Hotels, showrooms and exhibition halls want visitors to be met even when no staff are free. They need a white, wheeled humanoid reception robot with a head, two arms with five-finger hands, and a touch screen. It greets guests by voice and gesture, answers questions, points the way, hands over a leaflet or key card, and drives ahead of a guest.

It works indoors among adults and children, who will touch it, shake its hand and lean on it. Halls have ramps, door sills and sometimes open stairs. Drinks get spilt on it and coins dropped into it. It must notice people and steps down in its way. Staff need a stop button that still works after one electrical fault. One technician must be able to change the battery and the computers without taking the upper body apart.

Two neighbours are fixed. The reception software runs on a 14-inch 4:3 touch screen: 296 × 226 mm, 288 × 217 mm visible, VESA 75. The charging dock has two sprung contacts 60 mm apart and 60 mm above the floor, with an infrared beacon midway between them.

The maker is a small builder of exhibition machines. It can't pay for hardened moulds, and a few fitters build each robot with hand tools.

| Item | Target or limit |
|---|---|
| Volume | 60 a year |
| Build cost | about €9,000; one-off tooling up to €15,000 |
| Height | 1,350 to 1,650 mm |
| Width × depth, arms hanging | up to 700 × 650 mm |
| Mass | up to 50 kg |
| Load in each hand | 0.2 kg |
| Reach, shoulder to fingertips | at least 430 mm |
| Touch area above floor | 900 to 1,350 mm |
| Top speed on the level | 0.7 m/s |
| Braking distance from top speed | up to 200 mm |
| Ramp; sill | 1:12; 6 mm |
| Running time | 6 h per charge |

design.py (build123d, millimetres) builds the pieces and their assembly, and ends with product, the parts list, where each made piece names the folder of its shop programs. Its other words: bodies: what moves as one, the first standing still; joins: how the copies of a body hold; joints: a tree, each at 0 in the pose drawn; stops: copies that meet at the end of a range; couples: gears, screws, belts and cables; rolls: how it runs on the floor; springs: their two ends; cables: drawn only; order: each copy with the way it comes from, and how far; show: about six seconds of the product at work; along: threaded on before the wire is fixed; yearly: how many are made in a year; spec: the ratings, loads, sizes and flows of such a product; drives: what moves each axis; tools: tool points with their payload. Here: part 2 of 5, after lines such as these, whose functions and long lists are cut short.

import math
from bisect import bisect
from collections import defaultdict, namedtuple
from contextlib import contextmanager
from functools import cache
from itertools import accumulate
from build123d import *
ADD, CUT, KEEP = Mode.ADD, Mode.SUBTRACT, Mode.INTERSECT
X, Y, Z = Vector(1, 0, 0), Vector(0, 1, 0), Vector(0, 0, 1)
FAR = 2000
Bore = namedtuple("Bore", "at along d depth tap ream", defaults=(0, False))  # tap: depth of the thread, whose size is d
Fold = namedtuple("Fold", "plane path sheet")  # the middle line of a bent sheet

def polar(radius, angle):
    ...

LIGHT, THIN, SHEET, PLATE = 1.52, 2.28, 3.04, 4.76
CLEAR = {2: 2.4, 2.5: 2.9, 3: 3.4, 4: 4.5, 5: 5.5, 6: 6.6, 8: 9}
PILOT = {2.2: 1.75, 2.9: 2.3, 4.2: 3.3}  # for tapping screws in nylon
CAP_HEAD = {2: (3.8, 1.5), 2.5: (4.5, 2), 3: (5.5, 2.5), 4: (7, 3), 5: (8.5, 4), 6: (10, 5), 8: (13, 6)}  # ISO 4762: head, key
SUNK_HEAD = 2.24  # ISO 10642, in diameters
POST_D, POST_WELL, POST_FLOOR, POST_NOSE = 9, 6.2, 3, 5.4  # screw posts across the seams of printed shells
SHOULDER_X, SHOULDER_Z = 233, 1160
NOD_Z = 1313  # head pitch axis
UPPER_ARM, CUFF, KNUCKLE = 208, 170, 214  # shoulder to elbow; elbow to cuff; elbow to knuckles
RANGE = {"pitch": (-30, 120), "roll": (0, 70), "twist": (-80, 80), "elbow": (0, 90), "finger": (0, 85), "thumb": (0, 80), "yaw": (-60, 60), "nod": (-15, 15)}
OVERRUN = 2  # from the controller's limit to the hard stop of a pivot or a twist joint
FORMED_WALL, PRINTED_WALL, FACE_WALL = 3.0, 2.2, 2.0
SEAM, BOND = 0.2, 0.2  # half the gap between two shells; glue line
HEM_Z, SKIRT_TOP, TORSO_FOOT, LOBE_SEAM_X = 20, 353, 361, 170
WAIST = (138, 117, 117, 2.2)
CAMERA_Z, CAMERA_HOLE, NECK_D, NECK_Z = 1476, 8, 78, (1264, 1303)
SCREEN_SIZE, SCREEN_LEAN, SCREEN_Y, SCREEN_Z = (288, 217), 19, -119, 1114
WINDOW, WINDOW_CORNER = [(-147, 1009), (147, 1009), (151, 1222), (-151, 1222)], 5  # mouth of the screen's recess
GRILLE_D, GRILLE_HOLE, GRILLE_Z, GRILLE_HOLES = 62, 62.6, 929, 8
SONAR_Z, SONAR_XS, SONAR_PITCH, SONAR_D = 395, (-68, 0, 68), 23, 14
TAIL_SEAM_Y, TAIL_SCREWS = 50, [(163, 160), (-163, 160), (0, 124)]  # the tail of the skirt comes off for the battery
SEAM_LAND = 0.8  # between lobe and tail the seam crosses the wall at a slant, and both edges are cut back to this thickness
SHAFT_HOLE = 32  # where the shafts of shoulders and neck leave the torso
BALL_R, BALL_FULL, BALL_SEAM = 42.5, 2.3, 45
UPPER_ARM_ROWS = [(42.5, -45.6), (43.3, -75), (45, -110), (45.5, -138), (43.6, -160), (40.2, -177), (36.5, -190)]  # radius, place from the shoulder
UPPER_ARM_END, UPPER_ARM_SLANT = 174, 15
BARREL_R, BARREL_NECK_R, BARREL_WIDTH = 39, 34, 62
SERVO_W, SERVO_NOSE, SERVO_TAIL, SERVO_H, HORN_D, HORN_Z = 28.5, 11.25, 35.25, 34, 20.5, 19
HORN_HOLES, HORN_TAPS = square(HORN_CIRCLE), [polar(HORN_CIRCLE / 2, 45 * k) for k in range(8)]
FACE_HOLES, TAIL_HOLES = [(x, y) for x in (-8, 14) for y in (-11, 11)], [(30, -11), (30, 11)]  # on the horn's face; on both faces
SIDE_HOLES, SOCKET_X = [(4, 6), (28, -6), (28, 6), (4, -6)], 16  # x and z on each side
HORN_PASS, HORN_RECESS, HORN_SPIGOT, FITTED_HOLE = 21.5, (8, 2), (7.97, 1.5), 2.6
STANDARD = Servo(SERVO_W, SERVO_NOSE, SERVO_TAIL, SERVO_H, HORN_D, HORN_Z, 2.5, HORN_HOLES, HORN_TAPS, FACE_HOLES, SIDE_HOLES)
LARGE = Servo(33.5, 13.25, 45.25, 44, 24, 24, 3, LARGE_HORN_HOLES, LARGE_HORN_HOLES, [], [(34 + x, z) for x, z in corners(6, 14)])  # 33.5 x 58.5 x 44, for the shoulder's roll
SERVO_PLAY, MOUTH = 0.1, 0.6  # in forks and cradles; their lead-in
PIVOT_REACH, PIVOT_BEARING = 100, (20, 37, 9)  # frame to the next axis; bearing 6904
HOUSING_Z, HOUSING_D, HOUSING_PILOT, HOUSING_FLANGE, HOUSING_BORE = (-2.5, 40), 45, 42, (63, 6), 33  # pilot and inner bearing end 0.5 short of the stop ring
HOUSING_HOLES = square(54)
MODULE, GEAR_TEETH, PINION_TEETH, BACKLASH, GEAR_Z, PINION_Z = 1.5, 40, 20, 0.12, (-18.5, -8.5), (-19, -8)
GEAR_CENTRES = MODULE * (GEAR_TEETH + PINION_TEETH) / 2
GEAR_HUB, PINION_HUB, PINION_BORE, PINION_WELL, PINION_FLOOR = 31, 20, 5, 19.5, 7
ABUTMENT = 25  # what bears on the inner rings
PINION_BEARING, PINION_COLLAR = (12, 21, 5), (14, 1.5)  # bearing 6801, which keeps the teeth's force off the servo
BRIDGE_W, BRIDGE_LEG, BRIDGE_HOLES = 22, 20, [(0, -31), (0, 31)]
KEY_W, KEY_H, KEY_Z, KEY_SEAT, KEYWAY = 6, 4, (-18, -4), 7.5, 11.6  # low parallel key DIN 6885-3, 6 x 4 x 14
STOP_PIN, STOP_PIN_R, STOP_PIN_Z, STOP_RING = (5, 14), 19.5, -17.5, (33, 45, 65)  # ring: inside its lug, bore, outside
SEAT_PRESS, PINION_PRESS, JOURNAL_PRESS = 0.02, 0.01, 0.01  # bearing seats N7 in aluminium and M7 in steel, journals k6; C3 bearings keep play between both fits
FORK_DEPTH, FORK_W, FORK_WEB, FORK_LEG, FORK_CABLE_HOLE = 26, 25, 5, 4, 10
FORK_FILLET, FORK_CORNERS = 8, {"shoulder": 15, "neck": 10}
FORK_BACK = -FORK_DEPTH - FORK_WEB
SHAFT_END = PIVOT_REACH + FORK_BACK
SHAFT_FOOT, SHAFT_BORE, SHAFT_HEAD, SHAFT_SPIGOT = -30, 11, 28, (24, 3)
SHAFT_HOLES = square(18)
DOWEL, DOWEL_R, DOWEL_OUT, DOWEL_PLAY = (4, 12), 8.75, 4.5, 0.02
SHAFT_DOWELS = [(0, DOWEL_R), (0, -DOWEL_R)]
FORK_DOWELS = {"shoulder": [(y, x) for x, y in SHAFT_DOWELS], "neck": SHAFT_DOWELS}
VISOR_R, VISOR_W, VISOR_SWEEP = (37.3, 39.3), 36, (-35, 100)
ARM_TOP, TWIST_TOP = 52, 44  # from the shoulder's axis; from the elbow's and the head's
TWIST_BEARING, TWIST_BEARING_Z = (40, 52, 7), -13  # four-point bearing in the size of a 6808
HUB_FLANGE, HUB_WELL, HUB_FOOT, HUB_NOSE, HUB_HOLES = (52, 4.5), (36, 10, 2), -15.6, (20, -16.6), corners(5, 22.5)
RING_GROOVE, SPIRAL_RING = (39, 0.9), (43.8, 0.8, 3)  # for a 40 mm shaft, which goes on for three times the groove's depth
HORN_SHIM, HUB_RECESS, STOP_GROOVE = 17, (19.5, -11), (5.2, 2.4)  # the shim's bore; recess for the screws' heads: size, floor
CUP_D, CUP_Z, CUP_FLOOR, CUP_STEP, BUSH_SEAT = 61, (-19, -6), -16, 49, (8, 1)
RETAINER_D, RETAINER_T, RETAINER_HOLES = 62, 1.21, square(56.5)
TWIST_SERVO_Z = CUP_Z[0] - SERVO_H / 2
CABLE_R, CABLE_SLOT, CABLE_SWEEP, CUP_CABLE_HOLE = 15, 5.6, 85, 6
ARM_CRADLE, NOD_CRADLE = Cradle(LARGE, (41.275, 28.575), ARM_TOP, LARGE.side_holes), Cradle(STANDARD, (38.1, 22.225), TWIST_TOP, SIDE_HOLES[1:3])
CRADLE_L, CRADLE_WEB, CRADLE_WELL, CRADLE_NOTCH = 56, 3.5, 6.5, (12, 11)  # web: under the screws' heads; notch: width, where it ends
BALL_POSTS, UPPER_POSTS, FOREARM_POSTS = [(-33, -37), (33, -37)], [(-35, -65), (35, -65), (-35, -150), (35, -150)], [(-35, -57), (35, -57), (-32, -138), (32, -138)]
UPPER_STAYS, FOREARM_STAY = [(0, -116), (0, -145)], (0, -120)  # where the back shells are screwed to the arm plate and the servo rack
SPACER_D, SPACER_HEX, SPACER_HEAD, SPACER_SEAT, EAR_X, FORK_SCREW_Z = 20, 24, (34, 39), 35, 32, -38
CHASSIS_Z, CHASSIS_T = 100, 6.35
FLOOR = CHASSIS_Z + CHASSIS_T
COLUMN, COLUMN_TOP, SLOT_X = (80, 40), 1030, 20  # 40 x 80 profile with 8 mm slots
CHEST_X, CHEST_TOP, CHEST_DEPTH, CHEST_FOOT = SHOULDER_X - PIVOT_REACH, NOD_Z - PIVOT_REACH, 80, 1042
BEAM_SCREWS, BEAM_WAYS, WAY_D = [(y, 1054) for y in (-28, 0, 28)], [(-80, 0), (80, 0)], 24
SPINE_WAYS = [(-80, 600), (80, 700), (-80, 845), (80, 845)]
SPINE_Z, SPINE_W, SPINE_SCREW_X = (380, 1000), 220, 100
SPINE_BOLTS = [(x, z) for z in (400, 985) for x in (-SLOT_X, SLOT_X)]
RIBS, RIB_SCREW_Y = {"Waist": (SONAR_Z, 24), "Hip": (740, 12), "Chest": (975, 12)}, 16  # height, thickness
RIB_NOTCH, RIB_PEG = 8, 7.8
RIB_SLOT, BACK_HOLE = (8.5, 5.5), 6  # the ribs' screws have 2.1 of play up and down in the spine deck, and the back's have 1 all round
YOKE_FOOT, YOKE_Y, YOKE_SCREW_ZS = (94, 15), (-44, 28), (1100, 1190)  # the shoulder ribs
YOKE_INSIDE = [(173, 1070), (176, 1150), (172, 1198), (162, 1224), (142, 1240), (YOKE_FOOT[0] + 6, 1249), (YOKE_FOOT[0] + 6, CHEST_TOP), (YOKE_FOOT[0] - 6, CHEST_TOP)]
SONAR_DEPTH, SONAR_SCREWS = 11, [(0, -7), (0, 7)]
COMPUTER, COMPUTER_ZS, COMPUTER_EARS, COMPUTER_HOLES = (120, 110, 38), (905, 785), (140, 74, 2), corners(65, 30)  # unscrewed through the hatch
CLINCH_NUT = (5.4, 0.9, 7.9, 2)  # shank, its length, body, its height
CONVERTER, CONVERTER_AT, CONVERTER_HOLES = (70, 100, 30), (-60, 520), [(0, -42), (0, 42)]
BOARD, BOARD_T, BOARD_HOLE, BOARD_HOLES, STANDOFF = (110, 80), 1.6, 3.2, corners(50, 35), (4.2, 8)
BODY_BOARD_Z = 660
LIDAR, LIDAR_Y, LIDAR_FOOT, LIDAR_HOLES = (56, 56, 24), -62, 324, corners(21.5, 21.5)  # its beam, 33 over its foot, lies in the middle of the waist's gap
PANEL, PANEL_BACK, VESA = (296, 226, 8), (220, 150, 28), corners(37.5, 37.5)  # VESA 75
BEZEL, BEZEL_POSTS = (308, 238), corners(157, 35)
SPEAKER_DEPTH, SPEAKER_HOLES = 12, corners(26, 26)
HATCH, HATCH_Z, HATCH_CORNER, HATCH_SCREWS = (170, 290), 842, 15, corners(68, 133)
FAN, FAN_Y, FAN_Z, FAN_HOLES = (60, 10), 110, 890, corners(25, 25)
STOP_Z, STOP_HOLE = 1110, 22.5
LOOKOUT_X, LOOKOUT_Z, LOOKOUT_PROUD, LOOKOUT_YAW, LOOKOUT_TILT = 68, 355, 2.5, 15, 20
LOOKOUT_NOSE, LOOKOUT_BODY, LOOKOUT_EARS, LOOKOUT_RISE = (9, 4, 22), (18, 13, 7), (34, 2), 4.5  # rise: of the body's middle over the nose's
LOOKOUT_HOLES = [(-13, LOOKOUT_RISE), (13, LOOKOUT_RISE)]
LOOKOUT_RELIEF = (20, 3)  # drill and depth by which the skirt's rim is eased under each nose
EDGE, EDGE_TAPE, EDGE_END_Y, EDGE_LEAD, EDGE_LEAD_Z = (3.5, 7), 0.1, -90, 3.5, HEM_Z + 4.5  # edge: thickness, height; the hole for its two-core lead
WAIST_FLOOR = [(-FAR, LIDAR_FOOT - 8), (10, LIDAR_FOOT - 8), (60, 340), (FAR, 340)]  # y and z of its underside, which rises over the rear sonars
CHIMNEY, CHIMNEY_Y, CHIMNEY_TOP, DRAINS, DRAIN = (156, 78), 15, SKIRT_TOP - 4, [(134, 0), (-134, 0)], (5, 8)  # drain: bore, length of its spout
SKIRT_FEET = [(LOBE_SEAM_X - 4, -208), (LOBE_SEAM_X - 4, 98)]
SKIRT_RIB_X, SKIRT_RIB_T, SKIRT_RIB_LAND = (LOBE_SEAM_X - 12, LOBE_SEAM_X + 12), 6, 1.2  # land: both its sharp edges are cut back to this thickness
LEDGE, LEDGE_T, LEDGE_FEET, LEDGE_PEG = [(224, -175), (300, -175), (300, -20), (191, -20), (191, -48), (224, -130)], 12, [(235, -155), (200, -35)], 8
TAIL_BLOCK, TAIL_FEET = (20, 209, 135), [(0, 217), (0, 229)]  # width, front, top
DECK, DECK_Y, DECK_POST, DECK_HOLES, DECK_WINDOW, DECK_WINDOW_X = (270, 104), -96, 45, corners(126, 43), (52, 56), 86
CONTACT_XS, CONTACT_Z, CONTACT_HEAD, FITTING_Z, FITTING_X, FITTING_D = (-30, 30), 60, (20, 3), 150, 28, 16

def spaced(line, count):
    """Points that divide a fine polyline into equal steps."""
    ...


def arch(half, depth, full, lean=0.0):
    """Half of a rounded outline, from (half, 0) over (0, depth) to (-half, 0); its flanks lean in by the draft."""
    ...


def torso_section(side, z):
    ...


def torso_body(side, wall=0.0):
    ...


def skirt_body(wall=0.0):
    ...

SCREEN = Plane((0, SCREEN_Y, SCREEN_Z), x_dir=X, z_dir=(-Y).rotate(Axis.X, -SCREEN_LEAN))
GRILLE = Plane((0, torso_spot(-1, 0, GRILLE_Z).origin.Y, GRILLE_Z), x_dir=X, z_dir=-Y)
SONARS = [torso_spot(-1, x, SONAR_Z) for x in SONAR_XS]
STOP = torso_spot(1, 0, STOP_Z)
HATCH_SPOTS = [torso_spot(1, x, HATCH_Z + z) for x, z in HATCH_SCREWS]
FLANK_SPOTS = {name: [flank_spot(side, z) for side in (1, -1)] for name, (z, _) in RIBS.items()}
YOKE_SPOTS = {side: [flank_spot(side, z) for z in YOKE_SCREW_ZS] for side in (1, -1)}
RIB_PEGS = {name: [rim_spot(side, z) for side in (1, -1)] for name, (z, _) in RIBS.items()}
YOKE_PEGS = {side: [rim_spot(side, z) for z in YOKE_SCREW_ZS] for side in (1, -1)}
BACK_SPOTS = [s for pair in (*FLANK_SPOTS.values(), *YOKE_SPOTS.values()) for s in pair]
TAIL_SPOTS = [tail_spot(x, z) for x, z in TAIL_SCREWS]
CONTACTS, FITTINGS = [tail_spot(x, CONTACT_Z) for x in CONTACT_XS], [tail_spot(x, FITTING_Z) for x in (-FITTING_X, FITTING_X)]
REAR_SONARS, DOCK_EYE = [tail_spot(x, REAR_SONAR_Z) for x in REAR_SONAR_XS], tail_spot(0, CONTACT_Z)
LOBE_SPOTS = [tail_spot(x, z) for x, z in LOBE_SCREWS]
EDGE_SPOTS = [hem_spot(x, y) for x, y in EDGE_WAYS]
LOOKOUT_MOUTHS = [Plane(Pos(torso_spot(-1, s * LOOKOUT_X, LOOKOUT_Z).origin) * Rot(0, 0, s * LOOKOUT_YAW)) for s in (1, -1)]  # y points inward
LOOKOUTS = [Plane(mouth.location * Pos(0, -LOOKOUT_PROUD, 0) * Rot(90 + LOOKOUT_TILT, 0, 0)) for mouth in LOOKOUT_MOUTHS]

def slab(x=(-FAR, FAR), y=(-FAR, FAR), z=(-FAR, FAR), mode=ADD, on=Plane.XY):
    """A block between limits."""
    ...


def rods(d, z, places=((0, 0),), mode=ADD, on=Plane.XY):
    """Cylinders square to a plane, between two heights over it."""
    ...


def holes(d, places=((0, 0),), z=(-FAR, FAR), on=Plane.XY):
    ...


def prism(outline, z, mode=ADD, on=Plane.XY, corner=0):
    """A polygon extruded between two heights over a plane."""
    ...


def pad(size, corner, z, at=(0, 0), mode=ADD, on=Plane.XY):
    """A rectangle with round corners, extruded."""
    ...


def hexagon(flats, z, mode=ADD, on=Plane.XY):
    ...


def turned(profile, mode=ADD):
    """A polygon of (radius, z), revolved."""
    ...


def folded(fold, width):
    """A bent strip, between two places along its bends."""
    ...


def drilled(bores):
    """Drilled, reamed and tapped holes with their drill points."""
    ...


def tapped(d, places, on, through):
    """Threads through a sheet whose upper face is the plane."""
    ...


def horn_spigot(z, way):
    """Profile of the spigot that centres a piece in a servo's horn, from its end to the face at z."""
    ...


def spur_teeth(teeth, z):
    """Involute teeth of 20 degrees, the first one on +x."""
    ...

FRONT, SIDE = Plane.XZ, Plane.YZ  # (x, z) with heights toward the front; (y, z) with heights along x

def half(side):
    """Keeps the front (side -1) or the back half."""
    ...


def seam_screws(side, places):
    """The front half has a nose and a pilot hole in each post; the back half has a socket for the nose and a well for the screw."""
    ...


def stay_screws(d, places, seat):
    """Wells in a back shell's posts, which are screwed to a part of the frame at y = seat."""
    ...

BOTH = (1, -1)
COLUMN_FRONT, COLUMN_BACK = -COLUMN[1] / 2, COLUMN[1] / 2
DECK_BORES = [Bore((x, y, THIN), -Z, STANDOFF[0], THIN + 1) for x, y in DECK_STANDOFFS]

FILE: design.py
def make_base_deck():
    with BuildPart() as p:
        pad(DECK, 8, (0, THIN))
        for s in BOTH:
            pad(DECK_WINDOW, 8, (-1, 5), (s * DECK_WINDOW_X, 0), CUT)
        holes(CLEAR[4], DECK_HOLES)
        drilled(DECK_BORES)
    return p.part


def make_board(size, screws):
    """The power board, the chassis board and the body board."""
    with BuildPart() as p:
        slab((-size[0] / 2, size[0] / 2), (-size[1] / 2, size[1] / 2), (0, BOARD_T))
        holes(BOARD_HOLE, screws)
    return p.part


def through_shell(plane, d, at=(0, 0)):
    return Bore(plane.from_local_coords(at), -plane.z_dir, d, FORMED_WALL + 3)


TAIL_BORES = [through_shell(s, d) for spots, d in ((CONTACTS, CLEAR[6]), ([*FITTINGS, *REAR_SONARS, DOCK_EYE], FITTING_D + 0.5), (TAIL_SPOTS, CLEAR[5])) for s in spots]
LOBE_BORES = [through_shell(s, CLEAR[5]) for s in LOBE_SPOTS]
EDGE_BORES = [through_shell(s, EDGE_LEAD) for s in EDGE_SPOTS]
RELIEF_BORES = [Bore(mouth.from_local_coords((0, -4, SKIRT_TOP + LOOKOUT_RELIEF[0] / 2 - LOOKOUT_RELIEF[1] - LOOKOUT_Z)), mouth.y_dir, LOOKOUT_RELIEF[0], 12) for mouth in LOOKOUT_MOUTHS]


@cache
def skirt_shell():
    with BuildPart() as p:
        add(skirt_body())
        slab(z=(HEM_Z, SKIRT_TOP), mode=KEEP)
        add(skirt_body(FORMED_WALL), mode=CUT)
    return p.part


def make_skirt():
    with BuildPart() as p:
        add(skirt_shell())
        slab((2 * SEAM - LOBE_SEAM_X, LOBE_SEAM_X - 2 * SEAM), (-FAR, TAIL_SEAM_Y - 2 * SEAM), mode=KEEP)
        drilled(EDGE_BORES[2:] + RELIEF_BORES)
    return p.part


LIDAR_SCREWS = [(x, LIDAR_Y + y) for x, y in LIDAR_HOLES]


def make_waist_deck():
    """A tray, bonded into the skirt with its rim flush; the tail lies on it, and the lidar stands on it. Column and cables rise through its chimney."""
    low, wall = WAIST_FLOOR[0][1], PRINTED_WALL
    above = lambda lift: [*((y, z + lift) for y, z in WAIST_FLOOR), (FAR, SKIRT_TOP + lift), (-FAR, SKIRT_TOP + lift)]
    with BuildPart() as room:
        add(skirt_body(FORMED_WALL + BOND + wall))
        prism(above(wall), (-FAR, FAR), KEEP, SIDE)
        pad([side + 2 * wall for side in CHIMNEY], 8 + wall, (0, CHIMNEY_TOP), (0, CHIMNEY_Y), CUT)
        holes(POST_D + 2, LIDAR_SCREWS, (0, LIDAR_FOOT))
        for x, _ in LIDAR_SCREWS[:2]:  # ribs, short of the rim so that liquid runs off
            slab((x - wall, x + wall), (12 - WAIST[1], 0), (0, LIDAR_FOOT - 1), CUT)
    with BuildPart() as p:
        add(skirt_body(FORMED_WALL + BOND))
        prism(above(0), (-FAR, FAR), KEEP, SIDE)
        add(room.part, mode=CUT)
        pad(CHIMNEY, 8, (0, FAR), (0, CHIMNEY_Y), CUT)
        rods(DRAIN[0] + 2 * wall, (low - DRAIN[1], low), DRAINS)
        holes(DRAIN[0], DRAINS, (0, low + wall))
        holes(CLEAR[3], LIDAR_SCREWS)
        drilled(RELIEF_BORES)
    return p.part


def hem_edge(x):
    with BuildPart() as p:
        add(skirt_body(-EDGE[0]))
        slab(x, (-FAR, EDGE_END_Y), (HEM_Z, HEM_Z + EDGE[1]), KEEP)
        add(skirt_body(-EDGE_TAPE), mode=CUT)
    return p.part


def make_front_contact_edge():
    return hem_edge((2 * SEAM - LOBE_SEAM_X, LOBE_SEAM_X - 2 * SEAM))


@cache
def make_left_contact_edge():
    return hem_edge((LOBE_SEAM_X + 2 * SEAM, FAR))


def make_right_contact_edge():
    return mirrored(make_left_contact_edge())


def make_skirt_tail():
    feather = skirt_arch(LOBE_SEAM_X - 2 * SEAM - SEAM_LAND, FORMED_WALL)
    with BuildPart() as p:
        add(skirt_shell())
        slab((2 * SEAM - LOBE_SEAM_X, LOBE_SEAM_X - 2 * SEAM), (TAIL_SEAM_Y + 2 * SEAM, FAR), mode=KEEP)
        add([feather, mirrored(feather)], mode=CUT)
        drilled(TAIL_BORES)
    return p.part


def make_tail_block():
    width, front, top = TAIL_BLOCK
    with BuildPart() as p:
        slab((-width / 2, width / 2), (front, FAR), (FLOOR, top))
        add(skirt_body(FORMED_WALL + BOND), mode=KEEP)
        holes(6, TAIL_FEET, (0, FLOOR + 9.5))  # heat-set inserts M5
        holes(5, z=(-11, 0), on=TAIL_SPOTS[2])  # heat-set insert M4
    return p.part


def mirrored(part):
    """The right-hand piece to a left-hand one."""
    with BuildPart() as p:
        add(mirror(part, Plane.YZ, mode=Mode.PRIVATE))
    return p.part


@cache
def make_left_lobe():
    with BuildPart() as feather:
        slab(SKIRT_RIB_X, (TAIL_SEAM_Y, FAR))
        add(skirt_arch(LOBE_SEAM_X + 2 * SEAM + SEAM_LAND, 0), mode=CUT)
    with BuildPart() as p:
        add(skirt_shell())
        slab(x=(LOBE_SEAM_X + 2 * SEAM, FAR), mode=KEEP)
        add(feather.part, mode=CUT)
        drilled(LOBE_BORES[:2] + EDGE_BORES[:1])
    return p.part


def make_right_lobe():
    return mirrored(make_left_lobe())


def skirt_arch(x, wall):
    """The skirt's section at x, a wall inside its skin, drawn across the rib."""
    with BuildPart() as beyond:
        add(skirt_body(wall))
        slab(x=(x, FAR), mode=KEEP)
    with BuildPart() as p:
        extrude(beyond.faces().filter_by(Axis.X)[0], 2 * (SKIRT_RIB_X[1] - SKIRT_RIB_X[0]), both=True)
    return p.part


@cache
def make_left_skirt_rib():
    """Bonded into the skirt; it stands on the chassis plate, and the lobe and the tail lie on it."""
    with BuildPart() as room:
        add(skirt_body(FORMED_WALL + SKIRT_RIB_T))
        add(skirt_arch(SKIRT_RIB_X[1], FORMED_WALL + SKIRT_RIB_T - SKIRT_RIB_LAND))
        for x, y in SKIRT_FEET:
            slab(y=(y - math.copysign(9, y), math.copysign(FAR, y)), z=(0, FLOOR + 12), mode=CUT)
    with BuildPart() as p:
        add(skirt_body(FORMED_WALL + BOND))
        slab(x=SKIRT_RIB_X, z=(FLOOR, FAR), mode=KEEP)
        add(skirt_arch(SKIRT_RIB_X[0], FORMED_WALL + BOND + SKIRT_RIB_LAND), mode=KEEP)
        add(room.part, mode=CUT)
        for screw in (TAIL_SPOTS[0], *LOBE_SPOTS[:2]):
            rods(11, (-11, -FORMED_WALL - BOND - 0.3), on=screw)
            holes(5, z=(-12, 0), on=screw)  # heat-set insert M4
        holes(6, SKIRT_FEET, (0, FLOOR + 9.5))  # heat-set inserts M5
    return p.part


@cache
def make_left_lobe_ledge():
    """Bonded into the lobe; its pegs stand in the chassis plate. With two screws undone from outside, the lobe comes off for fuses, boards and wheel driver."""
    with BuildPart() as p:
        prism(LEDGE, (FLOOR, FLOOR + LEDGE_T))
        add(skirt_body(FORMED_WALL + BOND), mode=KEEP)
        rods(LEDGE_PEG, (CHASSIS_Z - 3, FLOOR), LEDGE_FEET)
        chamfer(p.edges().group_by(Axis.Z)[0], 1.5)
    return p.part


def make_right_lobe_ledge():
    return mirrored(make_left_lobe_ledge())


def make_right_skirt_rib():
    return mirrored(make_left_skirt_rib())


CONTACT_OUTSIDE = [(2.4, -16), (3, -15.4), (3, 0), (CONTACT_HEAD[0] / 2, 0), (CONTACT_HEAD[0] / 2, CONTACT_HEAD[1] - 1), (CONTACT_HEAD[0] / 2 - 1, CONTACT_HEAD[1])]
CONTACT_THREAD = (-16, -2)


def make_dock_contact():
    with BuildPart() as p:
        turned([(0, -16), *CONTACT_OUTSIDE, (0, CONTACT_HEAD[1])])
    return p.part


# ================================================================ Torso
SPINE_BACK = COLUMN_BACK + THIN
SPINE_STANDOFFS = [(x, BODY_BOARD_Z + z) for x, z in BOARD_HOLES]
COMPUTER_SCREWS = [(x, at + z) for at in COMPUTER_ZS for x, z in COMPUTER_HOLES]
CONVERTER_SCREWS = [(CONVERTER_AT[0] + x, CONVERTER_AT[1] + z) for x, z in CONVERTER_HOLES]
SPINE_BORES = [Bore((x, SPINE_BACK, z), -Y, d, THIN + 1) for d, places in ((STANDOFF[0], SPINE_STANDOFFS), (CLINCH_NUT[0], COMPUTER_SCREWS)) for x, z in places]
RIB_SCREWS = [(s * SPINE_SCREW_X, z) for z, _ in RIBS.values() for s in BOTH]


def make_spine_deck():
    """Its tongue is pushed up against the shoulder beam, which sets its height."""
    with BuildPart() as p:
        pad((SPINE_W, SPINE_Z[1] - SPINE_Z[0]), 8, (-SPINE_BACK, -COLUMN_BACK), (0, sum(SPINE_Z) / 2), on=FRONT)
        slab((-COLUMN[0] / 2, COLUMN[0] / 2), (COLUMN_BACK, SPINE_BACK), (SPINE_Z[1], COLUMN_TOP))
        holes(WAY_D, SPINE_WAYS, on=FRONT)
        holes(CLEAR[6], SPINE_BOLTS, on=FRONT)
        holes(CLEAR[4], CONVERTER_SCREWS, on=FRONT)
        with BuildSketch(FRONT):
            with Locations(*RIB_SCREWS):
                SlotOverall(*RIB_SLOT, rotation=90)
        extrude(amount=-FAR, mode=CUT)
        drilled(SPINE_BORES)
    return p.part


BEAM_X = CHEST_X - SHEET - PLATE / 2
BEAM = Fold(FRONT, [(-BEAM_X, COLUMN_TOP + 36), (-BEAM_X, COLUMN_TOP + PLATE / 2), (BEAM_X, COLUMN_TOP + PLATE / 2), (BEAM_X, COLUMN_TOP + 36)], PLATE)
BEAM_BORES = [Bore((s * (CHEST_X - SHEET), y, z), -s * X, 4, PLATE + 2.2, PLATE + 1.5) for s in BOTH for y, z in BEAM_SCREWS]


def make_shoulder_beam():
    with BuildPart() as p:
        folded(BEAM, (-CHEST_DEPTH / 2, CHEST_DEPTH / 2))
        holes(CLEAR[8], [(s * SLOT_X, 0) for s in BOTH])
        holes(WAY_D, BEAM_WAYS)
        drilled(BEAM_BORES)
    return p.part


# Each pivot's z is its axis, and its x points to its servo
PIVOTS = {"left": Plane((CHEST_X, 0, SHOULDER_Z), x_dir=-Z, z_dir=X), "right": Plane((-CHEST_X, 0, SHOULDER_Z), x_dir=-Z, z_dir=-X), "neck": Plane((0, 0, CHEST_TOP), x_dir=X, z_dir=Z)}
CHEST = Fold(FRONT, [(s * (CHEST_X - SHEET / 2), z) for s, z in ((-1, CHEST_FOOT), (-1, CHEST_TOP - SHEET / 2), (1, CHEST_TOP - SHEET / 2), (1, CHEST_FOOT))], SHEET)
CHEST_BORES = [Bore(pivot.from_local_coords((GEAR_CENTRES + x, y)), -pivot.z_dir, FITTED_HOLE, SHEET + 1) for pivot in PIVOTS.values() for x, y in FACE_HOLES]


def make_chest_frame():
    with BuildPart() as p:
        folded(CHEST, (-CHEST_DEPTH / 2, CHEST_DEPTH / 2))
        for pivot in PIVOTS.values():
            holes(HOUSING_PILOT + 0.2, z=(-5, 1), on=pivot)
            holes(CLEAR[4], HOUSING_HOLES, (-5, 1), pivot)
            holes(HORN_PASS - 0.5, [(GEAR_CENTRES, 0)], (-5, 1), pivot)
            holes(CLEAR[4], [(GEAR_CENTRES + x, y) for x, y in BRIDGE_HOLES], (-5, 1), pivot)
        holes(CLEAR[4], BEAM_SCREWS, on=SIDE)
        holes(CLEAR[5], [(s * YOKE_FOOT[0], YOKE_FOOT[1]) for s in BOTH])
        drilled(CHEST_BORES)
    return p.part


SHAFT_BORES = [Bore((s * (SHOULDER_X - BALL_R), 0, SHOULDER_Z), -s * X, SHAFT_HOLE, 14) for s in BOTH] + [Bore((0, 0, NECK_Z[0]), -Z, SHAFT_HOLE, 14)]
FRONT_BORES = [through_shell(s, SONAR_D + 0.5, (k * SONAR_PITCH / 2, 0)) for s in SONARS for k in BOTH]
RIM_BORES = [through_shell(s, RIB_NOTCH) for pair in (*RIB_PEGS.values(), *YOKE_PEGS.values()) for s in pair]
BACK_BORES = [through_shell(STOP, STOP_HOLE)] + [through_shell(s, BACK_HOLE) for s in BACK_SPOTS]


def torso_shell(side):
    with BuildPart() as p:
        add(torso_body(side))
        slab(y=(side * SEAM, side * FAR), z=(TORSO_FOOT, FAR), mode=KEEP)
        add(torso_body(side, FORMED_WALL), mode=CUT)
        drilled(SHAFT_BORES)
    return p.part


def make_torso_front():
    with BuildPart() as p:
        add(torso_shell(-1))
        prism(WINDOW, (0, FAR), CUT, FRONT, WINDOW_CORNER)
        holes(GRILLE_HOLE, z=(-20, 20), on=GRILLE)
        drilled(FRONT_BORES + RIM_BORES)
    return p.part


def make_torso_back():
    with BuildPart() as p:
        add(torso_shell(1))
        pad(HATCH, HATCH_CORNER, (-FAR, 0), (0, HATCH_Z), CUT, FRONT)
        drilled(BACK_BORES)
    return p.part


def rib_peg(notch):
    with BuildPart() as p:
        rods(RIB_PEG, (-2 * FORMED_WALL, -BOND), on=notch)
        slab(y=(-FAR, -SEAM), mode=KEEP)
    return p.part


def rib(name):
    """Pegged and bonded into the torso's front; its arms are screwed to the spine deck, and the back is screwed to its ends."""
    z, thick = RIBS[name]
    levels, line = (z - thick / 2, z + thick / 2), torso_section(-1, z)
    width, depth = line[-1][0], -line[180][1]
    inside = [(x * (width - 19) / width, y * (depth - 16) / depth) for x, y in spaced(line, 24)]
    with BuildPart() as ends:
        add(torso_body(1, FORMED_WALL + BOND))
        slab(y=(0, 28), z=levels, mode=KEEP)
    with BuildPart() as p:
        add(torso_body(-1, FORMED_WALL + BOND))
        slab(z=levels, mode=KEEP)
        add(ends.part)
        with BuildSketch(Plane.XY.offset(z)):
            with BuildLine():
                Spline(inside)
                Polyline(inside[-1], (inside[-1][0], 6), (SPINE_SCREW_X - 10, 6), (SPINE_SCREW_X - 10, COLUMN_BACK), (SPINE_W / 2 + 1, COLUMN_BACK), (SPINE_W / 2 + 1, 40),
                         (-SPINE_W / 2 - 1, 40), (-SPINE_W / 2 - 1, COLUMN_BACK), (10 - SPINE_SCREW_X, COLUMN_BACK), (10 - SPINE_SCREW_X, 6), (inside[0][0], 6), inside[0])
            make_face()
        extrude(amount=thick, both=True, mode=CUT)
        for notch in RIB_PEGS[name]:
            add(rib_peg(notch))
        holes(PILOT[4.2], [(s * SPINE_SCREW_X, z) for s in BOTH], (-30, -8), FRONT)
        for flank in FLANK_SPOTS[name]:  # heat-set inserts M4
            holes(5, z=(-12, 0), on=flank)
    return p.part


def lookout_lug(mouth, sensor):
    """Hangs under the waist rib; a lookout is screwed into it from behind."""
    width, height, length = LOOKOUT_NOSE
    with BuildPart() as p:
        slab((-LOOKOUT_EARS[0] / 2, LOOKOUT_EARS[0] / 2), (0, length), (TORSO_FOOT - LOOKOUT_Z, SONAR_Z - RIBS["Waist"][1] / 2 + 0.5 - LOOKOUT_Z), on=mouth)
        add(torso_body(-1, FORMED_WALL + 3 * BOND), mode=KEEP)
        slab((-30, 30), (-30, 30), (-60, -length), CUT, sensor)
        slab((-width / 2 - 0.3, width / 2 + 0.3), (-30, height / 2 + 0.3), (-60, 0), CUT, sensor)
        holes(PILOT[2.9], LOOKOUT_HOLES, (-60, 8.5 - length), sensor)
    return p.part


def make_waist_rib():
    with BuildPart() as p:
        add(rib("Waist"))
        for sonar in SONARS:
            slab((-22, 22), (-20, 20), (-30, -SONAR_DEPTH), CUT, sonar)
            holes(SONAR_D + 0.5, [(k * SONAR_PITCH / 2, 0) for k in BOTH], (-20, 0), sonar)
            holes(PILOT[2.2], SONAR_SCREWS, (-20, -5), sonar)
        for mouth, sensor in zip(LOOKOUT_MOUTHS, LOOKOUTS):
            add(lookout_lug(mouth, sensor))
    return p.part


def make_hip_rib():
    return rib("Hip")


def make_chest_rib():
    return rib("Chest")

@cache
def make_left_shoulder_rib():
    """Pegged and bonded into the torso's front, which it ties to the chest frame beside the screen; the back lies on it and is screwed to it."""
    outline = [*YOKE_INSIDE, (YOKE_INSIDE[-1][0], NECK_Z[1]), (SHOULDER_X, NECK_Z[1]), (SHOULDER_X, YOKE_INSIDE[0][1])]
    with BuildPart() as lip:
        prism(outline, (-YOKE_Y[1], 0), on=FRONT)
        add(torso_body(1, FORMED_WALL + BOND + 0.1), mode=KEEP)
    with BuildPart() as p:
        prism(outline, (0, -YOKE_Y[0]), on=FRONT)
        add(torso_body(-1, FORMED_WALL + BOND), mode=KEEP)
        add(lip.part)
        for notch in YOKE_PEGS[1]:
            add(rib_peg(notch))
        pad((3 * HOUSING_D, HOUSING_D + 3), 20, (CHEST_X, FAR), (HOUSING_D - 1.5, SHOULDER_Z), CUT, SIDE)
        holes(5, [YOKE_FOOT], (0, CHEST_TOP + 8))  # heat-set inserts M4
        for flank in YOKE_SPOTS[1]:
            holes(5, z=(-14, 0), on=flank)
    return p.part


def make_right_shoulder_rib():
    return mirrored(make_left_shoulder_rib())


def make_screen_bezel():
    """Forms the recess between the shell and the leaning screen."""
    mouth = Plane((0, -172, WINDOW[0][1]), x_dir=X, z_dir=(-Y).rotate(Axis.X, -16))
    with BuildPart() as p:
        pad(BEZEL, 6, (-4, 60), on=SCREEN)
        rods(11, (-PANEL_BACK[2], 60), BEZEL_POSTS, on=SCREEN)
        add(torso_body(-1, FORMED_WALL + BOND), mode=KEEP)
        slab((-PANEL[0] / 2 - 0.3, PANEL[0] / 2 + 0.3), (-PANEL[1] / 2 - 0.3, PANEL[1] / 2 + 0.3), (-40, 0), CUT, SCREEN)
        with BuildSketch(SCREEN):
            RectangleRounded(*SCREEN_SIZE, 2)
        with BuildSketch(mouth) as window:
            Polygon(*((x, (z - WINDOW[0][1]) / mouth.y_dir.Z) for x, z in WINDOW), align=None)
            fillet(window.vertices(), WINDOW_CORNER)
        loft(ruled=True, mode=CUT)
        extrude(window.sketch, 60, dir=-Y, mode=CUT)
        holes(PILOT[4.2], BEZEL_POSTS, (-40, 12.5 - PANEL_BACK[2]), SCREEN)
    return p.part


def make_screen_bar():
    with BuildPart() as p:
        pad((2 * BEZEL_POSTS[0][0] + 14, 92), 6, (0, THIN))
        for s in BOTH:
            pad((84, 56), 8, (-1, 5), (s * 98, 0), CUT)
        holes(CLEAR[4], VESA + BEZEL_POSTS)
    return p.part


def make_grille():
    with BuildPart() as p:
        pad((68, 68), 10, (-SPEAKER_DEPTH, 0), on=GRILLE)
        add(torso_body(-1, FORMED_WALL + BOND), mode=KEEP)
        rods(GRILLE_D, (-6, 0), on=GRILLE)
        holes(54, z=(-20, -2.5), on=GRILLE)
        rods(17, (-1, 0.8), on=GRILLE)
        holes(12, z=(0, 2), on=GRILLE)
        with BuildSketch(GRILLE) as wedges:
            with PolarLocations(0, GRILLE_HOLES):
                Polygon((12, -1.9), (26, -7), (26, 7), (12, 1.9), align=None)
            fillet(wedges.vertices(), 1.6)
        extrude(amount=4, both=True, mode=CUT)
        holes(PILOT[2.2], SPEAKER_HOLES, (-20, 6 - SPEAKER_DEPTH), GRILLE)
    return p.part


def make_hatch_frame():
    with BuildPart() as p:
        pad((HATCH[0] + 20, HATCH[1] + 20), HATCH_CORNER + 10, (-200, -60), (0, HATCH_Z), on=FRONT)
        pad((HATCH[0] - 14, HATCH[1] - 44), 8, (-FAR, 0), (0, HATCH_Z), CUT, FRONT)
        add(torso_body(1, FORMED_WALL + BOND), mode=KEEP)
        add(torso_body(1, FORMED_WALL + 5.5), mode=CUT)
        for screw in HATCH_SPOTS:  # heat-set inserts M3
            holes(4, z=(-12, 0), on=screw)
    return p.part


def make_hatch():
    fan_posts = [(x, FAN_Z + z) for x, z in FAN_HOLES]
    with BuildPart() as room:
        add(torso_body(1, FORMED_WALL))
        holes(7, fan_posts, (-FAR, -FAN_Y), FRONT)
    with BuildPart() as p:
        pad((HATCH[0] - 1.2, HATCH[1] - 1.2), HATCH_CORNER - 0.6, (-200, -60), (0, HATCH_Z), on=FRONT)
        add(torso_body(1), mode=KEEP)
        add(room.part, mode=CUT)
        with BuildSketch(FRONT):
            with Locations((0, FAN_Z), (0, HATCH_Z - 80)), GridLocations(0, 7, 1, 6):
                SlotOverall(56, 3.5)
        extrude(amount=-FAR, mode=CUT)
        holes(PILOT[2.9], fan_posts, (-FAN_Y - 7.5, 0), FRONT)
        for screw in HATCH_SPOTS:
            holes(CLEAR[3], z=(-6, 2), on=screw)
    return p.part


# ================================================================ Pivot of shoulders and neck
SEAT_R, SEAT_L = (PIVOT_BEARING[1] - SEAT_PRESS) / 2, PIVOT_BEARING[2]
HOUSING_OUTSIDE = [(HOUSING_D / 2 - 0.5, HOUSING_Z[1]), (HOUSING_D / 2, HOUSING_Z[1] - 0.5), (HOUSING_D / 2, HOUSING_FLANGE[1]), (HOUSING_FLANGE[0] / 2, HOUSING_FLANGE[1]),
                   (HOUSING_FLANGE[0] / 2, 0), (HOUSING_PILOT / 2, 0), (HOUSING_PILOT / 2, HOUSING_Z[0] + 0.5), (HOUSING_PILOT / 2 - 0.5, HOUSING_Z[0])]
HOUSING_INSIDE = [(SEAT_R + 0.5, HOUSING_Z[1]), (SEAT_R, HOUSING_Z[1] - 0.5), (SEAT_R, HOUSING_Z[1] - SEAT_L), (HOUSING_BORE / 2, HOUSING_Z[1] - SEAT_L),
                  (HOUSING_BORE / 2, HOUSING_Z[0] + SEAT_L), (SEAT_R, HOUSING_Z[0] + SEAT_L), (SEAT_R, HOUSING_Z[0] + 0.5), (SEAT_R + 0.5, HOUSING_Z[0])]
HOUSING_BORES = tapped(4, HOUSING_HOLES, Plane((0, 0, 0), x_dir=X, z_dir=-Z), HOUSING_FLANGE[1])


def make_pivot_housing():
    with BuildPart() as p:
        turned(HOUSING_OUTSIDE + HOUSING_INSIDE[::-1])
        drilled(HOUSING_BORES)
    return p.part


SLEEVE_D, SLEEVE_BORE, SLEEVE_Z = 24, 20.5, (HOUSING_Z[0] + SEAT_L, HOUSING_Z[1] - SEAT_L)


def make_bearing_sleeve():
    """Between the inner rings, so that the shaft's nut doesn't load the balls."""
    with BuildPart() as p:
        rods(SLEEVE_D, SLEEVE_Z)
        holes(SLEEVE_BORE)
    return p.part


SHAFT_R, JOURNAL_R = PIVOT_BEARING[0] / 2, (PIVOT_BEARING[0] + JOURNAL_PRESS) / 2
SHAFT_OUTSIDE = [(SHAFT_R - 0.7, SHAFT_FOOT), (SHAFT_R, SHAFT_FOOT + 0.7), (SHAFT_R, HOUSING_Z[0] - 1), (JOURNAL_R, HOUSING_Z[0]), (JOURNAL_R, HOUSING_Z[1]),
                 (ABUTMENT / 2, HOUSING_Z[1]), (ABUTMENT / 2, HOUSING_Z[1] + 2),
                 (SHAFT_HEAD / 2, HOUSING_Z[1] + 3.5), (SHAFT_HEAD / 2, SHAFT_END - SHAFT_SPIGOT[1]), (SHAFT_SPIGOT[0] / 2, SHAFT_END - SHAFT_SPIGOT[1]),
                 (SHAFT_SPIGOT[0] / 2, SHAFT_END - 0.3), (SHAFT_SPIGOT[0] / 2 - 0.3, SHAFT_END)]
SHAFT_THREAD = (SHAFT_FOOT, GEAR_Z[0] + 1)  # M20 x 1
SHAFT_END_BORES = [Bore((x, y, SHAFT_END), -Z, 3, 10, 8) for x, y in SHAFT_HOLES]
SHAFT_END_BORES += [Bore((x, y, SHAFT_END), -Z, DOWEL[0] - SEAT_PRESS, DOWEL[1] - DOWEL_OUT + 2.5, ream=True) for x, y in SHAFT_DOWELS]


def make_pivot_shaft():
    with BuildPart() as p:
        turned([(SHAFT_BORE / 2, SHAFT_FOOT), *SHAFT_OUTSIDE, (SHAFT_BORE / 2, SHAFT_END)])
        with BuildSketch(SIDE.offset(KEY_SEAT)):
            with Locations((0, sum(KEY_Z) / 2)):
                SlotOverall(KEY_Z[1] - KEY_Z[0], KEY_W, rotation=90)
        extrude(amount=KEY_H, mode=CUT)
        drilled(SHAFT_END_BORES)
    return p.part


GEAR_BORE = PIVOT_BEARING[0] + 0.03
GEAR_OUTSIDE = [(ABUTMENT / 2, HOUSING_Z[0]), (ABUTMENT / 2, KEY_Z[1]), (GEAR_HUB / 2, KEY_Z[1]), (GEAR_HUB / 2, GEAR_Z[1])]
GEAR_BORES = [Bore((-STOP_PIN_R, 0, GEAR_Z[1]), -Z, STOP_PIN[0] - SEAT_PRESS, GEAR_Z[1] - GEAR_Z[0] + 3, ream=True)]


def make_gear():
    with BuildPart() as p:
        spur_teeth(GEAR_TEETH, GEAR_Z)
        turned([(0, HOUSING_Z[0]), *GEAR_OUTSIDE, (0, GEAR_Z[1])])
        holes(GEAR_BORE)
        chamfer(p.edges().filter_by(GeomType.CIRCLE).group_by(Axis.Z)[-1].sort_by(SortBy.RADIUS)[0], 0.3)
        slab((0, KEYWAY), (-KEY_W / 2, KEY_W / 2), mode=CUT)
        drilled(GEAR_BORES)
    return p.part


def stop_ring(span):
    """The pin in the gear runs between the ends of its lug, so the servo never turns past its encoder's one turn, nor the cables wind up."""
    sweep = (span[1] - span[0]) / 2 + OVERRUN + math.degrees(math.asin(STOP_PIN[0] / 2 / STOP_PIN_R))
    with BuildPart() as way:
        rods(STOP_RING[1], (0, THIN))
        prism([(0, 0), *(polar(STOP_RING[2], 180 + sum(span) / 2 + k * sweep) for k in (-1, 0, 1))], (0, THIN), KEEP)
    with BuildPart() as p:
        rods(STOP_RING[2], (0, THIN))
        holes(STOP_RING[0])
        add(way.part, mode=CUT)
        holes(CLEAR[4], HOUSING_HOLES)
    return p.part


def make_shoulder_stop():
    return stop_ring(RANGE["pitch"])


def make_neck_stop():
    return stop_ring(RANGE["yaw"])


PINION_TOP, PINION_SEAT_R, PINION_SEAT_Z = SERVO_H / 2 - HORN_Z, (PINION_BEARING[1] - PINION_PRESS) / 2, PINION_Z[0] + PINION_BEARING[2]
PINION_INSIDE = [(PINION_SEAT_R + 0.3, PINION_Z[0]), (PINION_SEAT_R, PINION_Z[0] + 0.3), (PINION_SEAT_R, PINION_SEAT_Z)]
PINION_BORES = [Bore((x, y, PINION_TOP), -Z, CLEAR[2.5], PINION_FLOOR + 1) for x, y in HORN_HOLES]


def make_pinion():
    with BuildPart() as p:
        spur_teeth(PINION_TEETH, PINION_Z)
        rods(PINION_HUB, (PINION_Z[1], PINION_TOP))
        turned([(0, PINION_TOP + HORN_SPIGOT[1]), *horn_spigot(PINION_TOP, 1), (0, PINION_TOP)])
        holes(PINION_WELL, z=(-FAR, PINION_TOP - PINION_FLOOR))
        turned([(0, PINION_Z[0]), *PINION_INSIDE, (0, PINION_SEAT_Z)], CUT)
        holes(PINION_BORE)
        drilled(PINION_BORES)
    return p.part


STUB_R, STUB_FOOT = (PINION_BEARING[0] + JOURNAL_PRESS) / 2, PINION_Z[0] - PINION_COLLAR[1]
STUB_OUTSIDE = [(STUB_R - 0.3, PINION_SEAT_Z), (STUB_R, PINION_SEAT_Z - 0.3), (STUB_R, PINION_Z[0]), (PINION_COLLAR[0] / 2, PINION_Z[0]), (PINION_COLLAR[0] / 2, STUB_FOOT)]
STUB_BORES = tapped(5, [(0, 0)], Plane.XY.offset(PINION_SEAT_Z), PINION_SEAT_Z - STUB_FOOT)


def make_pinion_stub():
    """Its thread also pulls the bearing out when the servo is changed."""
    with BuildPart() as p:
        turned([(0, PINION_SEAT_Z), *STUB_OUTSIDE, (0, STUB_FOOT)])
        drilled(STUB_BORES)
    return p.part


BRIDGE_SIDE = [(BRIDGE_LEG, STUB_FOOT - THIN / 2), (BRIDGE_LEG, -SHEET - THIN / 2), (CHEST_DEPTH / 2 - 2, -SHEET - THIN / 2)]
BRIDGE = Fold(SIDE, [(-y, z) for y, z in BRIDGE_SIDE[::-1]] + BRIDGE_SIDE, THIN)


def make_pinion_bridge():
    """Its wide holes let it settle on the stub before it is tightened."""
    with BuildPart() as p:
        folded(BRIDGE, (-BRIDGE_W / 2, BRIDGE_W / 2))
        holes(CLEAR[5], [(0, 0), *BRIDGE_HOLES])
    return p.part


# The fork and the cradle lie about their servo's axis, which is y; the pivot shaft comes from -x, and the servo's tail points to -z
def fork_bores(servo, kind):
    face = servo.horn_z + SERVO_PLAY / 2 + FORK_LEG
    return ([Bore((x, s * face, z), -s * Y, CLEAR[servo.screw], FORK_LEG + 1) for s in BOTH for x, z in servo.horn_holes]
            + [Bore((FORK_BACK, y, z), X, d, FORK_WEB + 1) for d, places in ((CLEAR[3], SHAFT_HOLES), (FORK_CABLE_HOLE, [(0, 0)])) for y, z in places]
            + [Bore((FORK_BACK, y, z), X, DOWEL[0] + DOWEL_PLAY, FORK_WEB + 3, ream=True) for y, z in FORK_DOWELS[kind]])


def fork(servo, kind):
    inside, tip = servo.horn_z + SERVO_PLAY / 2, FORK_W / 2
    leg = [(FORK_BACK, inside + FORK_LEG), (tip, inside + FORK_LEG), (tip, inside + MOUTH), (tip - 2 * MOUTH, inside), (-FORK_DEPTH, inside)]
    with BuildPart() as p:
        with BuildSketch() as section:
            Polygon(*leg[::-1], *((x, -y) for x, y in leg), align=None)
            fillet(section.vertices().group_by(Axis.X)[1], FORK_FILLET)
            fillet(section.vertices().group_by(Axis.X)[0], FORK_CORNERS[kind])
        extrude(amount=FORK_W / 2, both=True)
        drilled(fork_bores(servo, kind))
    return p.part


def make_fork():
    return fork(LARGE, "shoulder")


def make_neck_fork():
    return fork(STANDARD, "neck")


def cradle_bores(size):
    wall = (size.bar[0] - size.servo.w) / 2
    return ([Bore((s * size.bar[0] / 2, y, -x), -s * X, CLEAR[size.servo.screw], wall + 1) for s in BOTH for x, y in size.screws]
            + [Bore((x, y, -size.foot), Z, CLEAR[3], CRADLE_WEB + 0.5) for x, y in HUB_HOLES])


def cradle(size):
    """The servo's tail stands on its floor, so the screws needn't hold the angle by friction."""
    (width, height), inside = size.bar, (size.servo.w + SERVO_PLAY) / 2
    top = height - size.foot
    wall = [(width / 2, -size.foot), (width / 2, top), (inside + MOUTH, top), (inside, top - MOUTH), (inside, -size.servo.tail)]
    with BuildPart() as p:
        prism(wall + [(-x, z) for x, z in wall[::-1]], (-CRADLE_L / 2, CRADLE_L / 2), on=FRONT)
        holes(CRADLE_WELL, HUB_HOLES, (CRADLE_WEB - size.foot, 0))
        drilled(cradle_bores(size))
    return p.part


def make_cradle():
    width, end = CRADLE_NOTCH
    with BuildPart() as p:
        add(cradle(ARM_CRADLE))
        holes(width, [(-end - width / 2, 0)])
        slab((-FAR, -end - width / 2), (-width / 2, width / 2), mode=CUT)
    return p.part


def make_head_cradle():
    return cradle(NOD_CRADLE)


def spigot_seat():
    """Bore for the pivot shaft's spigot, and two lips that key on the fork."""
    for s in BOTH:
        slab((FORK_BACK - 1, FORK_BACK + 2.5), (-10, 10), (s * (FORK_W / 2 + 0.2), s * (FORK_W / 2 + 2.6)))
    holes(SHAFT_SPIGOT[0] + 0.4, z=(-FAR, FORK_BACK), on=SIDE)
    holes(SHAFT_HEAD + 0.6, z=(-FAR, FORK_BACK - SHAFT_SPIGOT[1]), on=SIDE)


def make_visor():
    """Closes the slot of the shoulder ball from inside."""
    edge = lambda angle: (-60 * math.cos(math.radians(angle)), 60 * math.sin(math.radians(angle)))
    with BuildPart() as room:
        Sphere(VISOR_R[0])
        slab(x=(FORK_BACK, FAR), mode=KEEP)
    with BuildPart() as p:
        Sphere(VISOR_R[1])
        add(room.part, mode=CUT)
        prism([(0, 0), edge(VISOR_SWEEP[0]), edge(sum(VISOR_SWEEP) / 2 - 22), edge(sum(VISOR_SWEEP) / 2 + 22), edge(VISOR_SWEEP[1])], (-VISOR_W / 2, VISOR_W / 2), KEEP, FRONT)
        spigot_seat()
    return p.part


def make_neck():
    """Lies about the nodding axis like the fork, with x upward."""
    low, high = NECK_Z[0] - NOD_Z, NECK_Z[1] - NOD_Z
    with BuildPart() as p:
        rods(NECK_D, (low, high), on=SIDE)
        fillet(p.edges().filter_by(GeomType.CIRCLE).sort_by(Axis.X)[-1], 1.5)
        holes(NECK_D - 2 * PRINTED_WALL, z=(FORK_BACK, FAR), on=SIDE)
        holes(NECK_D - 2 * PRINTED_WALL, z=(-FAR, FORK_BACK - SHAFT_SPIGOT[1]), on=SIDE)
        spigot_seat()
    return p.part


# ================================================================ Twist joint
HUB_R = (TWIST_BEARING[0] + JOURNAL_PRESS) / 2
HUB_OUTSIDE = [(HUB_NOSE[0] / 2, HUB_NOSE[1]), (HUB_NOSE[0] / 2, HUB_FOOT), (HUB_R - 0.5, HUB_FOOT), (HUB_R, HUB_FOOT + 0.5), (HUB_R, CUP_Z[1]),
               (HUB_R + 1.5, CUP_Z[1]), (HUB_R + 1.5, -HUB_FLANGE[1]), (HUB_FLANGE[0] / 2, -HUB_FLANGE[1]), (HUB_FLANGE[0] / 2, 0)]
HUB_INSIDE = [(HUB_WELL[0] / 2 + HUB_WELL[2], 0), (HUB_WELL[0] / 2, -HUB_WELL[2]), (HUB_WELL[0] / 2, -HUB_WELL[1])]
HUB_BORES = tapped(3, HUB_HOLES, Plane.XY, HUB_FLANGE[1]) + [Bore((x, y, HUB_NOSE[1]), Z, CLEAR[2.5], HUB_RECESS[1] - HUB_NOSE[1] + 1) for x, y in HORN_TAPS]
STOP_SCREWS, SUNK_SCREWS = FACE_HOLES[:2], FACE_HOLES[2:]


def arc_slot(z, radius, sweep, width):
    with BuildSketch(Plane.XY.offset(z)) as slot:
        with BuildLine(mode=Mode.PRIVATE) as way:
            CenterArc((0, 0), radius, 180 - sweep, 2 * sweep)
        SlotArc(way.edges()[0], width)
    return slot.sketch


def cable_slot(width=CABLE_SLOT):
    return arc_slot(-HUB_WELL[1], CABLE_R, CABLE_SWEEP, width)


def stop_groove():
    """The heads of two screws in the cup run in it, and meet its ends."""
    head = Vector(STOP_SCREWS[0])
    slack = math.degrees((STOP_GROOVE[0] - CAP_HEAD[2.5][0]) / 2 / head.length)
    return arc_slot(HUB_FOOT, head.length, head.get_angle(-X) + RANGE["twist"][1] + OVERRUN - slack, STOP_GROOVE[0])


def make_twist_hub():
    """It holds the inner ring between a shoulder and a spiral ring. It is screwed to the horn through its well once the bearing is home, on a shim
    that is chosen to fill the gap; so the bearing sets its place, and the servo takes no pull and no bending."""
    root, foot = RING_GROOVE[0] / 2, TWIST_BEARING_Z - RING_GROOVE[1]
    with BuildPart() as p:
        turned([(0, HUB_NOSE[1]), *HUB_OUTSIDE, *HUB_INSIDE, (0, -HUB_WELL[1])])
        turned([(root, foot), (CUP_D, foot), (CUP_D, TWIST_BEARING_Z), (root, TWIST_BEARING_Z)], CUT)
        holes(HUB_RECESS[0], z=(HUB_RECESS[1], 0))
        extrude(cable_slot(), -HUB_FOOT, dir=-Z, mode=CUT)
        extrude(stop_groove(), STOP_GROOVE[1], dir=Z, mode=CUT)
        drilled(HUB_BORES)
    return p.part


CUP_R = (TWIST_BEARING[1] - SEAT_PRESS) / 2
CUP_INSIDE = [(CUP_R + 0.5, CUP_Z[1]), (CUP_R, CUP_Z[1] - 0.5), (CUP_R, TWIST_BEARING_Z), (CUP_STEP / 2, TWIST_BEARING_Z), (CUP_STEP / 2, CUP_FLOOR), (HORN_PASS / 2 - 0.25, CUP_FLOOR),
              (HORN_PASS / 2 - 0.25, CUP_Z[0])]
CUP_BORES = [Bore((x, y, CUP_FLOOR), -Z, FITTED_HOLE, 4) for x, y in FACE_HOLES] + [Bore((-CABLE_R, 0, CUP_FLOOR), -Z, CUP_CABLE_HOLE, 4)]
CUP_BORES += [Bore((x, y, CUP_Z[1]), -Z, 2, 9, 7.5) for x, y in RETAINER_HOLES]


def make_twist_cup():
    with BuildPart() as p:
        turned([(CUP_D / 2, CUP_Z[0]), (CUP_D / 2, CUP_Z[1]), *CUP_INSIDE])
        drilled(CUP_BORES)
        holes(BUSH_SEAT[0], [(-CABLE_R, 0)], (CUP_FLOOR - BUSH_SEAT[1], 0))
        with Locations(*((x, y, CUP_FLOOR) for x, y in SUNK_SCREWS)):
            Cone(0, sink := 2.5 * SUNK_HEAD / 2, sink, align=(Align.CENTER, Align.CENTER, Align.MAX), mode=CUT)
    return p.part


def make_bearing_retainer():
    """Holds the outer ring in the twist cup; the limb hangs on it."""
    with BuildPart() as p:
        rods(RETAINER_D, (0, RETAINER_T))
        holes(CUP_STEP)
        holes(CLEAR[2], RETAINER_HOLES)
    return p.part


# ================================================================ Arm; its pieces lie about the shoulder's or the elbow's centre
ARM_TWIST_Z, TWIST_Z = TWIST_SERVO_Z - ARM_TOP, TWIST_SERVO_Z - TWIST_TOP
PLATE_SCREWS = [(x, ARM_TWIST_Z + z) for x, z in SIDE_HOLES[:2]] + [(z, x - UPPER_ARM) for x, z in SIDE_HOLES[:2]]
PLATE_TAIL, PLATE_FACE = 12, SERVO_W / 2 + SHEET
PLATE_BORES = tapped(3, UPPER_STAYS, Plane.XY.offset(SHEET), SHEET)


def make_arm_plate():
    with BuildPart() as p:
        prism([(-4, ARM_TWIST_Z + 12), (-PLATE_TAIL, ARM_TWIST_Z - 30), (-PLATE_TAIL, -UPPER_ARM - 2), (PLATE_TAIL, -UPPER_ARM - 2), (PLATE_TAIL, -140), (33, ARM_TWIST_Z - 14), (33, ARM_TWIST_Z + 12)],
              (0, SHEET), corner=3)
        holes(CLEAR[2.5], PLATE_SCREWS)
        pad((14, 7), 2, (-1, 5), (SOCKET_X, ARM_TWIST_Z), CUT)
        pad((7, 14), 2, (-1, 5), (0, SOCKET_X - UPPER_ARM), CUT)
        holes(12, [(2, -131), (0, -164)])
        drilled(PLATE_BORES)
    return p.part


def shoulder_body(wall):
    r = BALL_R - wall
    with BuildPart() as p:
        with BuildSketch(Plane.XZ):
            with BuildLine():
                Spline(spaced(arch(r, r, BALL_FULL)[:181], 6), tangents=[(0, 1), (-1, 0)])
                Polyline((0, r), (0, -BALL_SEAM - wall), (r, -BALL_SEAM - wall), (r, 0))
            make_face()
        revolve(axis=Axis.Z)
    return p.part


BALL_STAYS = [(y, -x) for x, y in TAIL_HOLES]


@cache
def shoulder_half(side):
    slot, swing = SHAFT_HEAD + 2, RANGE["roll"][1]
    with BuildPart() as room:
        add(shoulder_body(PRINTED_WALL))
        slab(z=(3.5 - BALL_SEAM, FAR), mode=KEEP)
        holes(POST_D, BALL_POSTS, on=FRONT)
        holes(POST_D, BALL_STAYS, (-FAR, -LARGE.h / 2), FRONT)
    with BuildPart() as p:
        add(shoulder_body(0))
        add(room.part, mode=CUT)
        pad((ARM_CRADLE.bar[0] + 11, CRADLE_L + 0.6), 3, (-FAR, 3.6 - BALL_SEAM), mode=CUT)
        for angle in (0, swing):
            holes(slot, z=(0, FAR), on=Plane((0, 0, 0), z_dir=(-X).rotate(Axis.Y, angle)))
        prism([(0, 0), (-90, 0), (-90 * math.cos(math.radians(swing)), 90 * math.sin(math.radians(swing)))], (-slot / 2, slot / 2), CUT, FRONT)
        half(side)
        seam_screws(side, BALL_POSTS)
        if side > 0:
            stay_screws(2.5, BALL_STAYS, LARGE.h / 2)
    return p.part


def make_left_shoulder_front():
    return shoulder_half(-1)


def make_left_shoulder_back():
    return shoulder_half(1)


def make_right_shoulder_front():
    return mirrored(shoulder_half(-1))


def make_right_shoulder_back():
    return mirrored(shoulder_half(1))


def upper_arm_body(wall):
    """The sleeve with its slanted end, and the barrel of the elbow."""
    rows = [(r - wall, z) for r, z in UPPER_ARM_ROWS]
    with BuildPart() as barrel:
        with Locations((0, 0, -UPPER_ARM)):
            Sphere(BARREL_R - wall)
        rods(2 * (BARREL_NECK_R - wall), (-UPPER_ARM, -150))
        slab(x=(wall - BARREL_WIDTH / 2, BARREL_WIDTH / 2 - wall), mode=KEEP)
    with BuildPart() as p:
        with BuildSketch(Plane.XZ):
            with BuildLine():
                Spline(rows)
                Polyline(rows[-1], (0, rows[-1][1]), (0, rows[0][1]), rows[0])
            make_face()
        revolve(axis=Axis.Z)
        split(bisect_by=Plane((0, 0, wall - UPPER_ARM_END), z_dir=Z.rotate(Axis.X, -UPPER_ARM_SLANT)))
        add(barrel.part)
    return p.part


ARM_COLLAR_Z, COLLAR_Z = ((CUP_Z[0] + 1 - top, CUP_Z[1] - 2 - top) for top in (ARM_TOP, TWIST_TOP))


def upper_arm_half(side):
    fan = lambda angle: (-60 * math.sin(math.radians(angle)), -UPPER_ARM - 60 * math.cos(math.radians(angle)))
    with BuildPart() as room:
        add(upper_arm_body(PRINTED_WALL))
        holes(POST_D, UPPER_POSTS, on=FRONT)
        for z in ARM_COLLAR_Z:
            slab(z=(z - 1, z + 1), mode=CUT)
        holes(POST_D, UPPER_STAYS, (-FAR, -PLATE_FACE), FRONT)
    with BuildPart() as p:
        add(upper_arm_body(0))
        add(room.part, mode=CUT)
        holes(CUP_D + 0.3, z=(ARM_COLLAR_Z[0] - 3, 0))
        holes(SPACER_D + 1.2, [(0, -UPPER_ARM)], on=SIDE)
        for s in BOTH:  # the cable swings in the slot next to the torso
            prism([(0, -UPPER_ARM), fan(-36), fan(15), fan(66)], (s * (CABLE_R - 3.2), s * (CABLE_R + 1.8)), CUT, SIDE)
        half(side)
        seam_screws(side, UPPER_POSTS)
        if side > 0:
            stay_screws(3, UPPER_STAYS, PLATE_FACE)
    return p.part


def make_upper_arm_front():
    return upper_arm_half(-1)


def make_upper_arm_back():
    return upper_arm_half(1)


SPACER_OUTSIDE = [*horn_spigot(HORN_Z, -1), (SPACER_D / 2 - 0.3, HORN_Z), (SPACER_D / 2, HORN_Z + 0.3), (SPACER_D / 2, SPACER_HEAD[0])]
SPACER_WELL = 5
SPACER_BORES = [Bore((x, y, SPACER_SEAT), -Z, FITTED_HOLE, SPACER_SEAT - HORN_Z + 1) for x, y in HORN_HOLES] + [Bore((0, 0, SPACER_HEAD[1]), -Z, 3, 8, 6)]


def make_elbow_spacer():
    """Its hexagon turns the elbow fork; its screws clamp only metal."""
    with BuildPart() as p:
        turned([(0, SPACER_OUTSIDE[0][1]), *SPACER_OUTSIDE, (0, SPACER_HEAD[0])])
        hexagon(SPACER_HEX, SPACER_HEAD)
        holes(SPACER_WELL, HORN_HOLES, (SPACER_SEAT, FAR))
        drilled(SPACER_BORES)
    return p.part
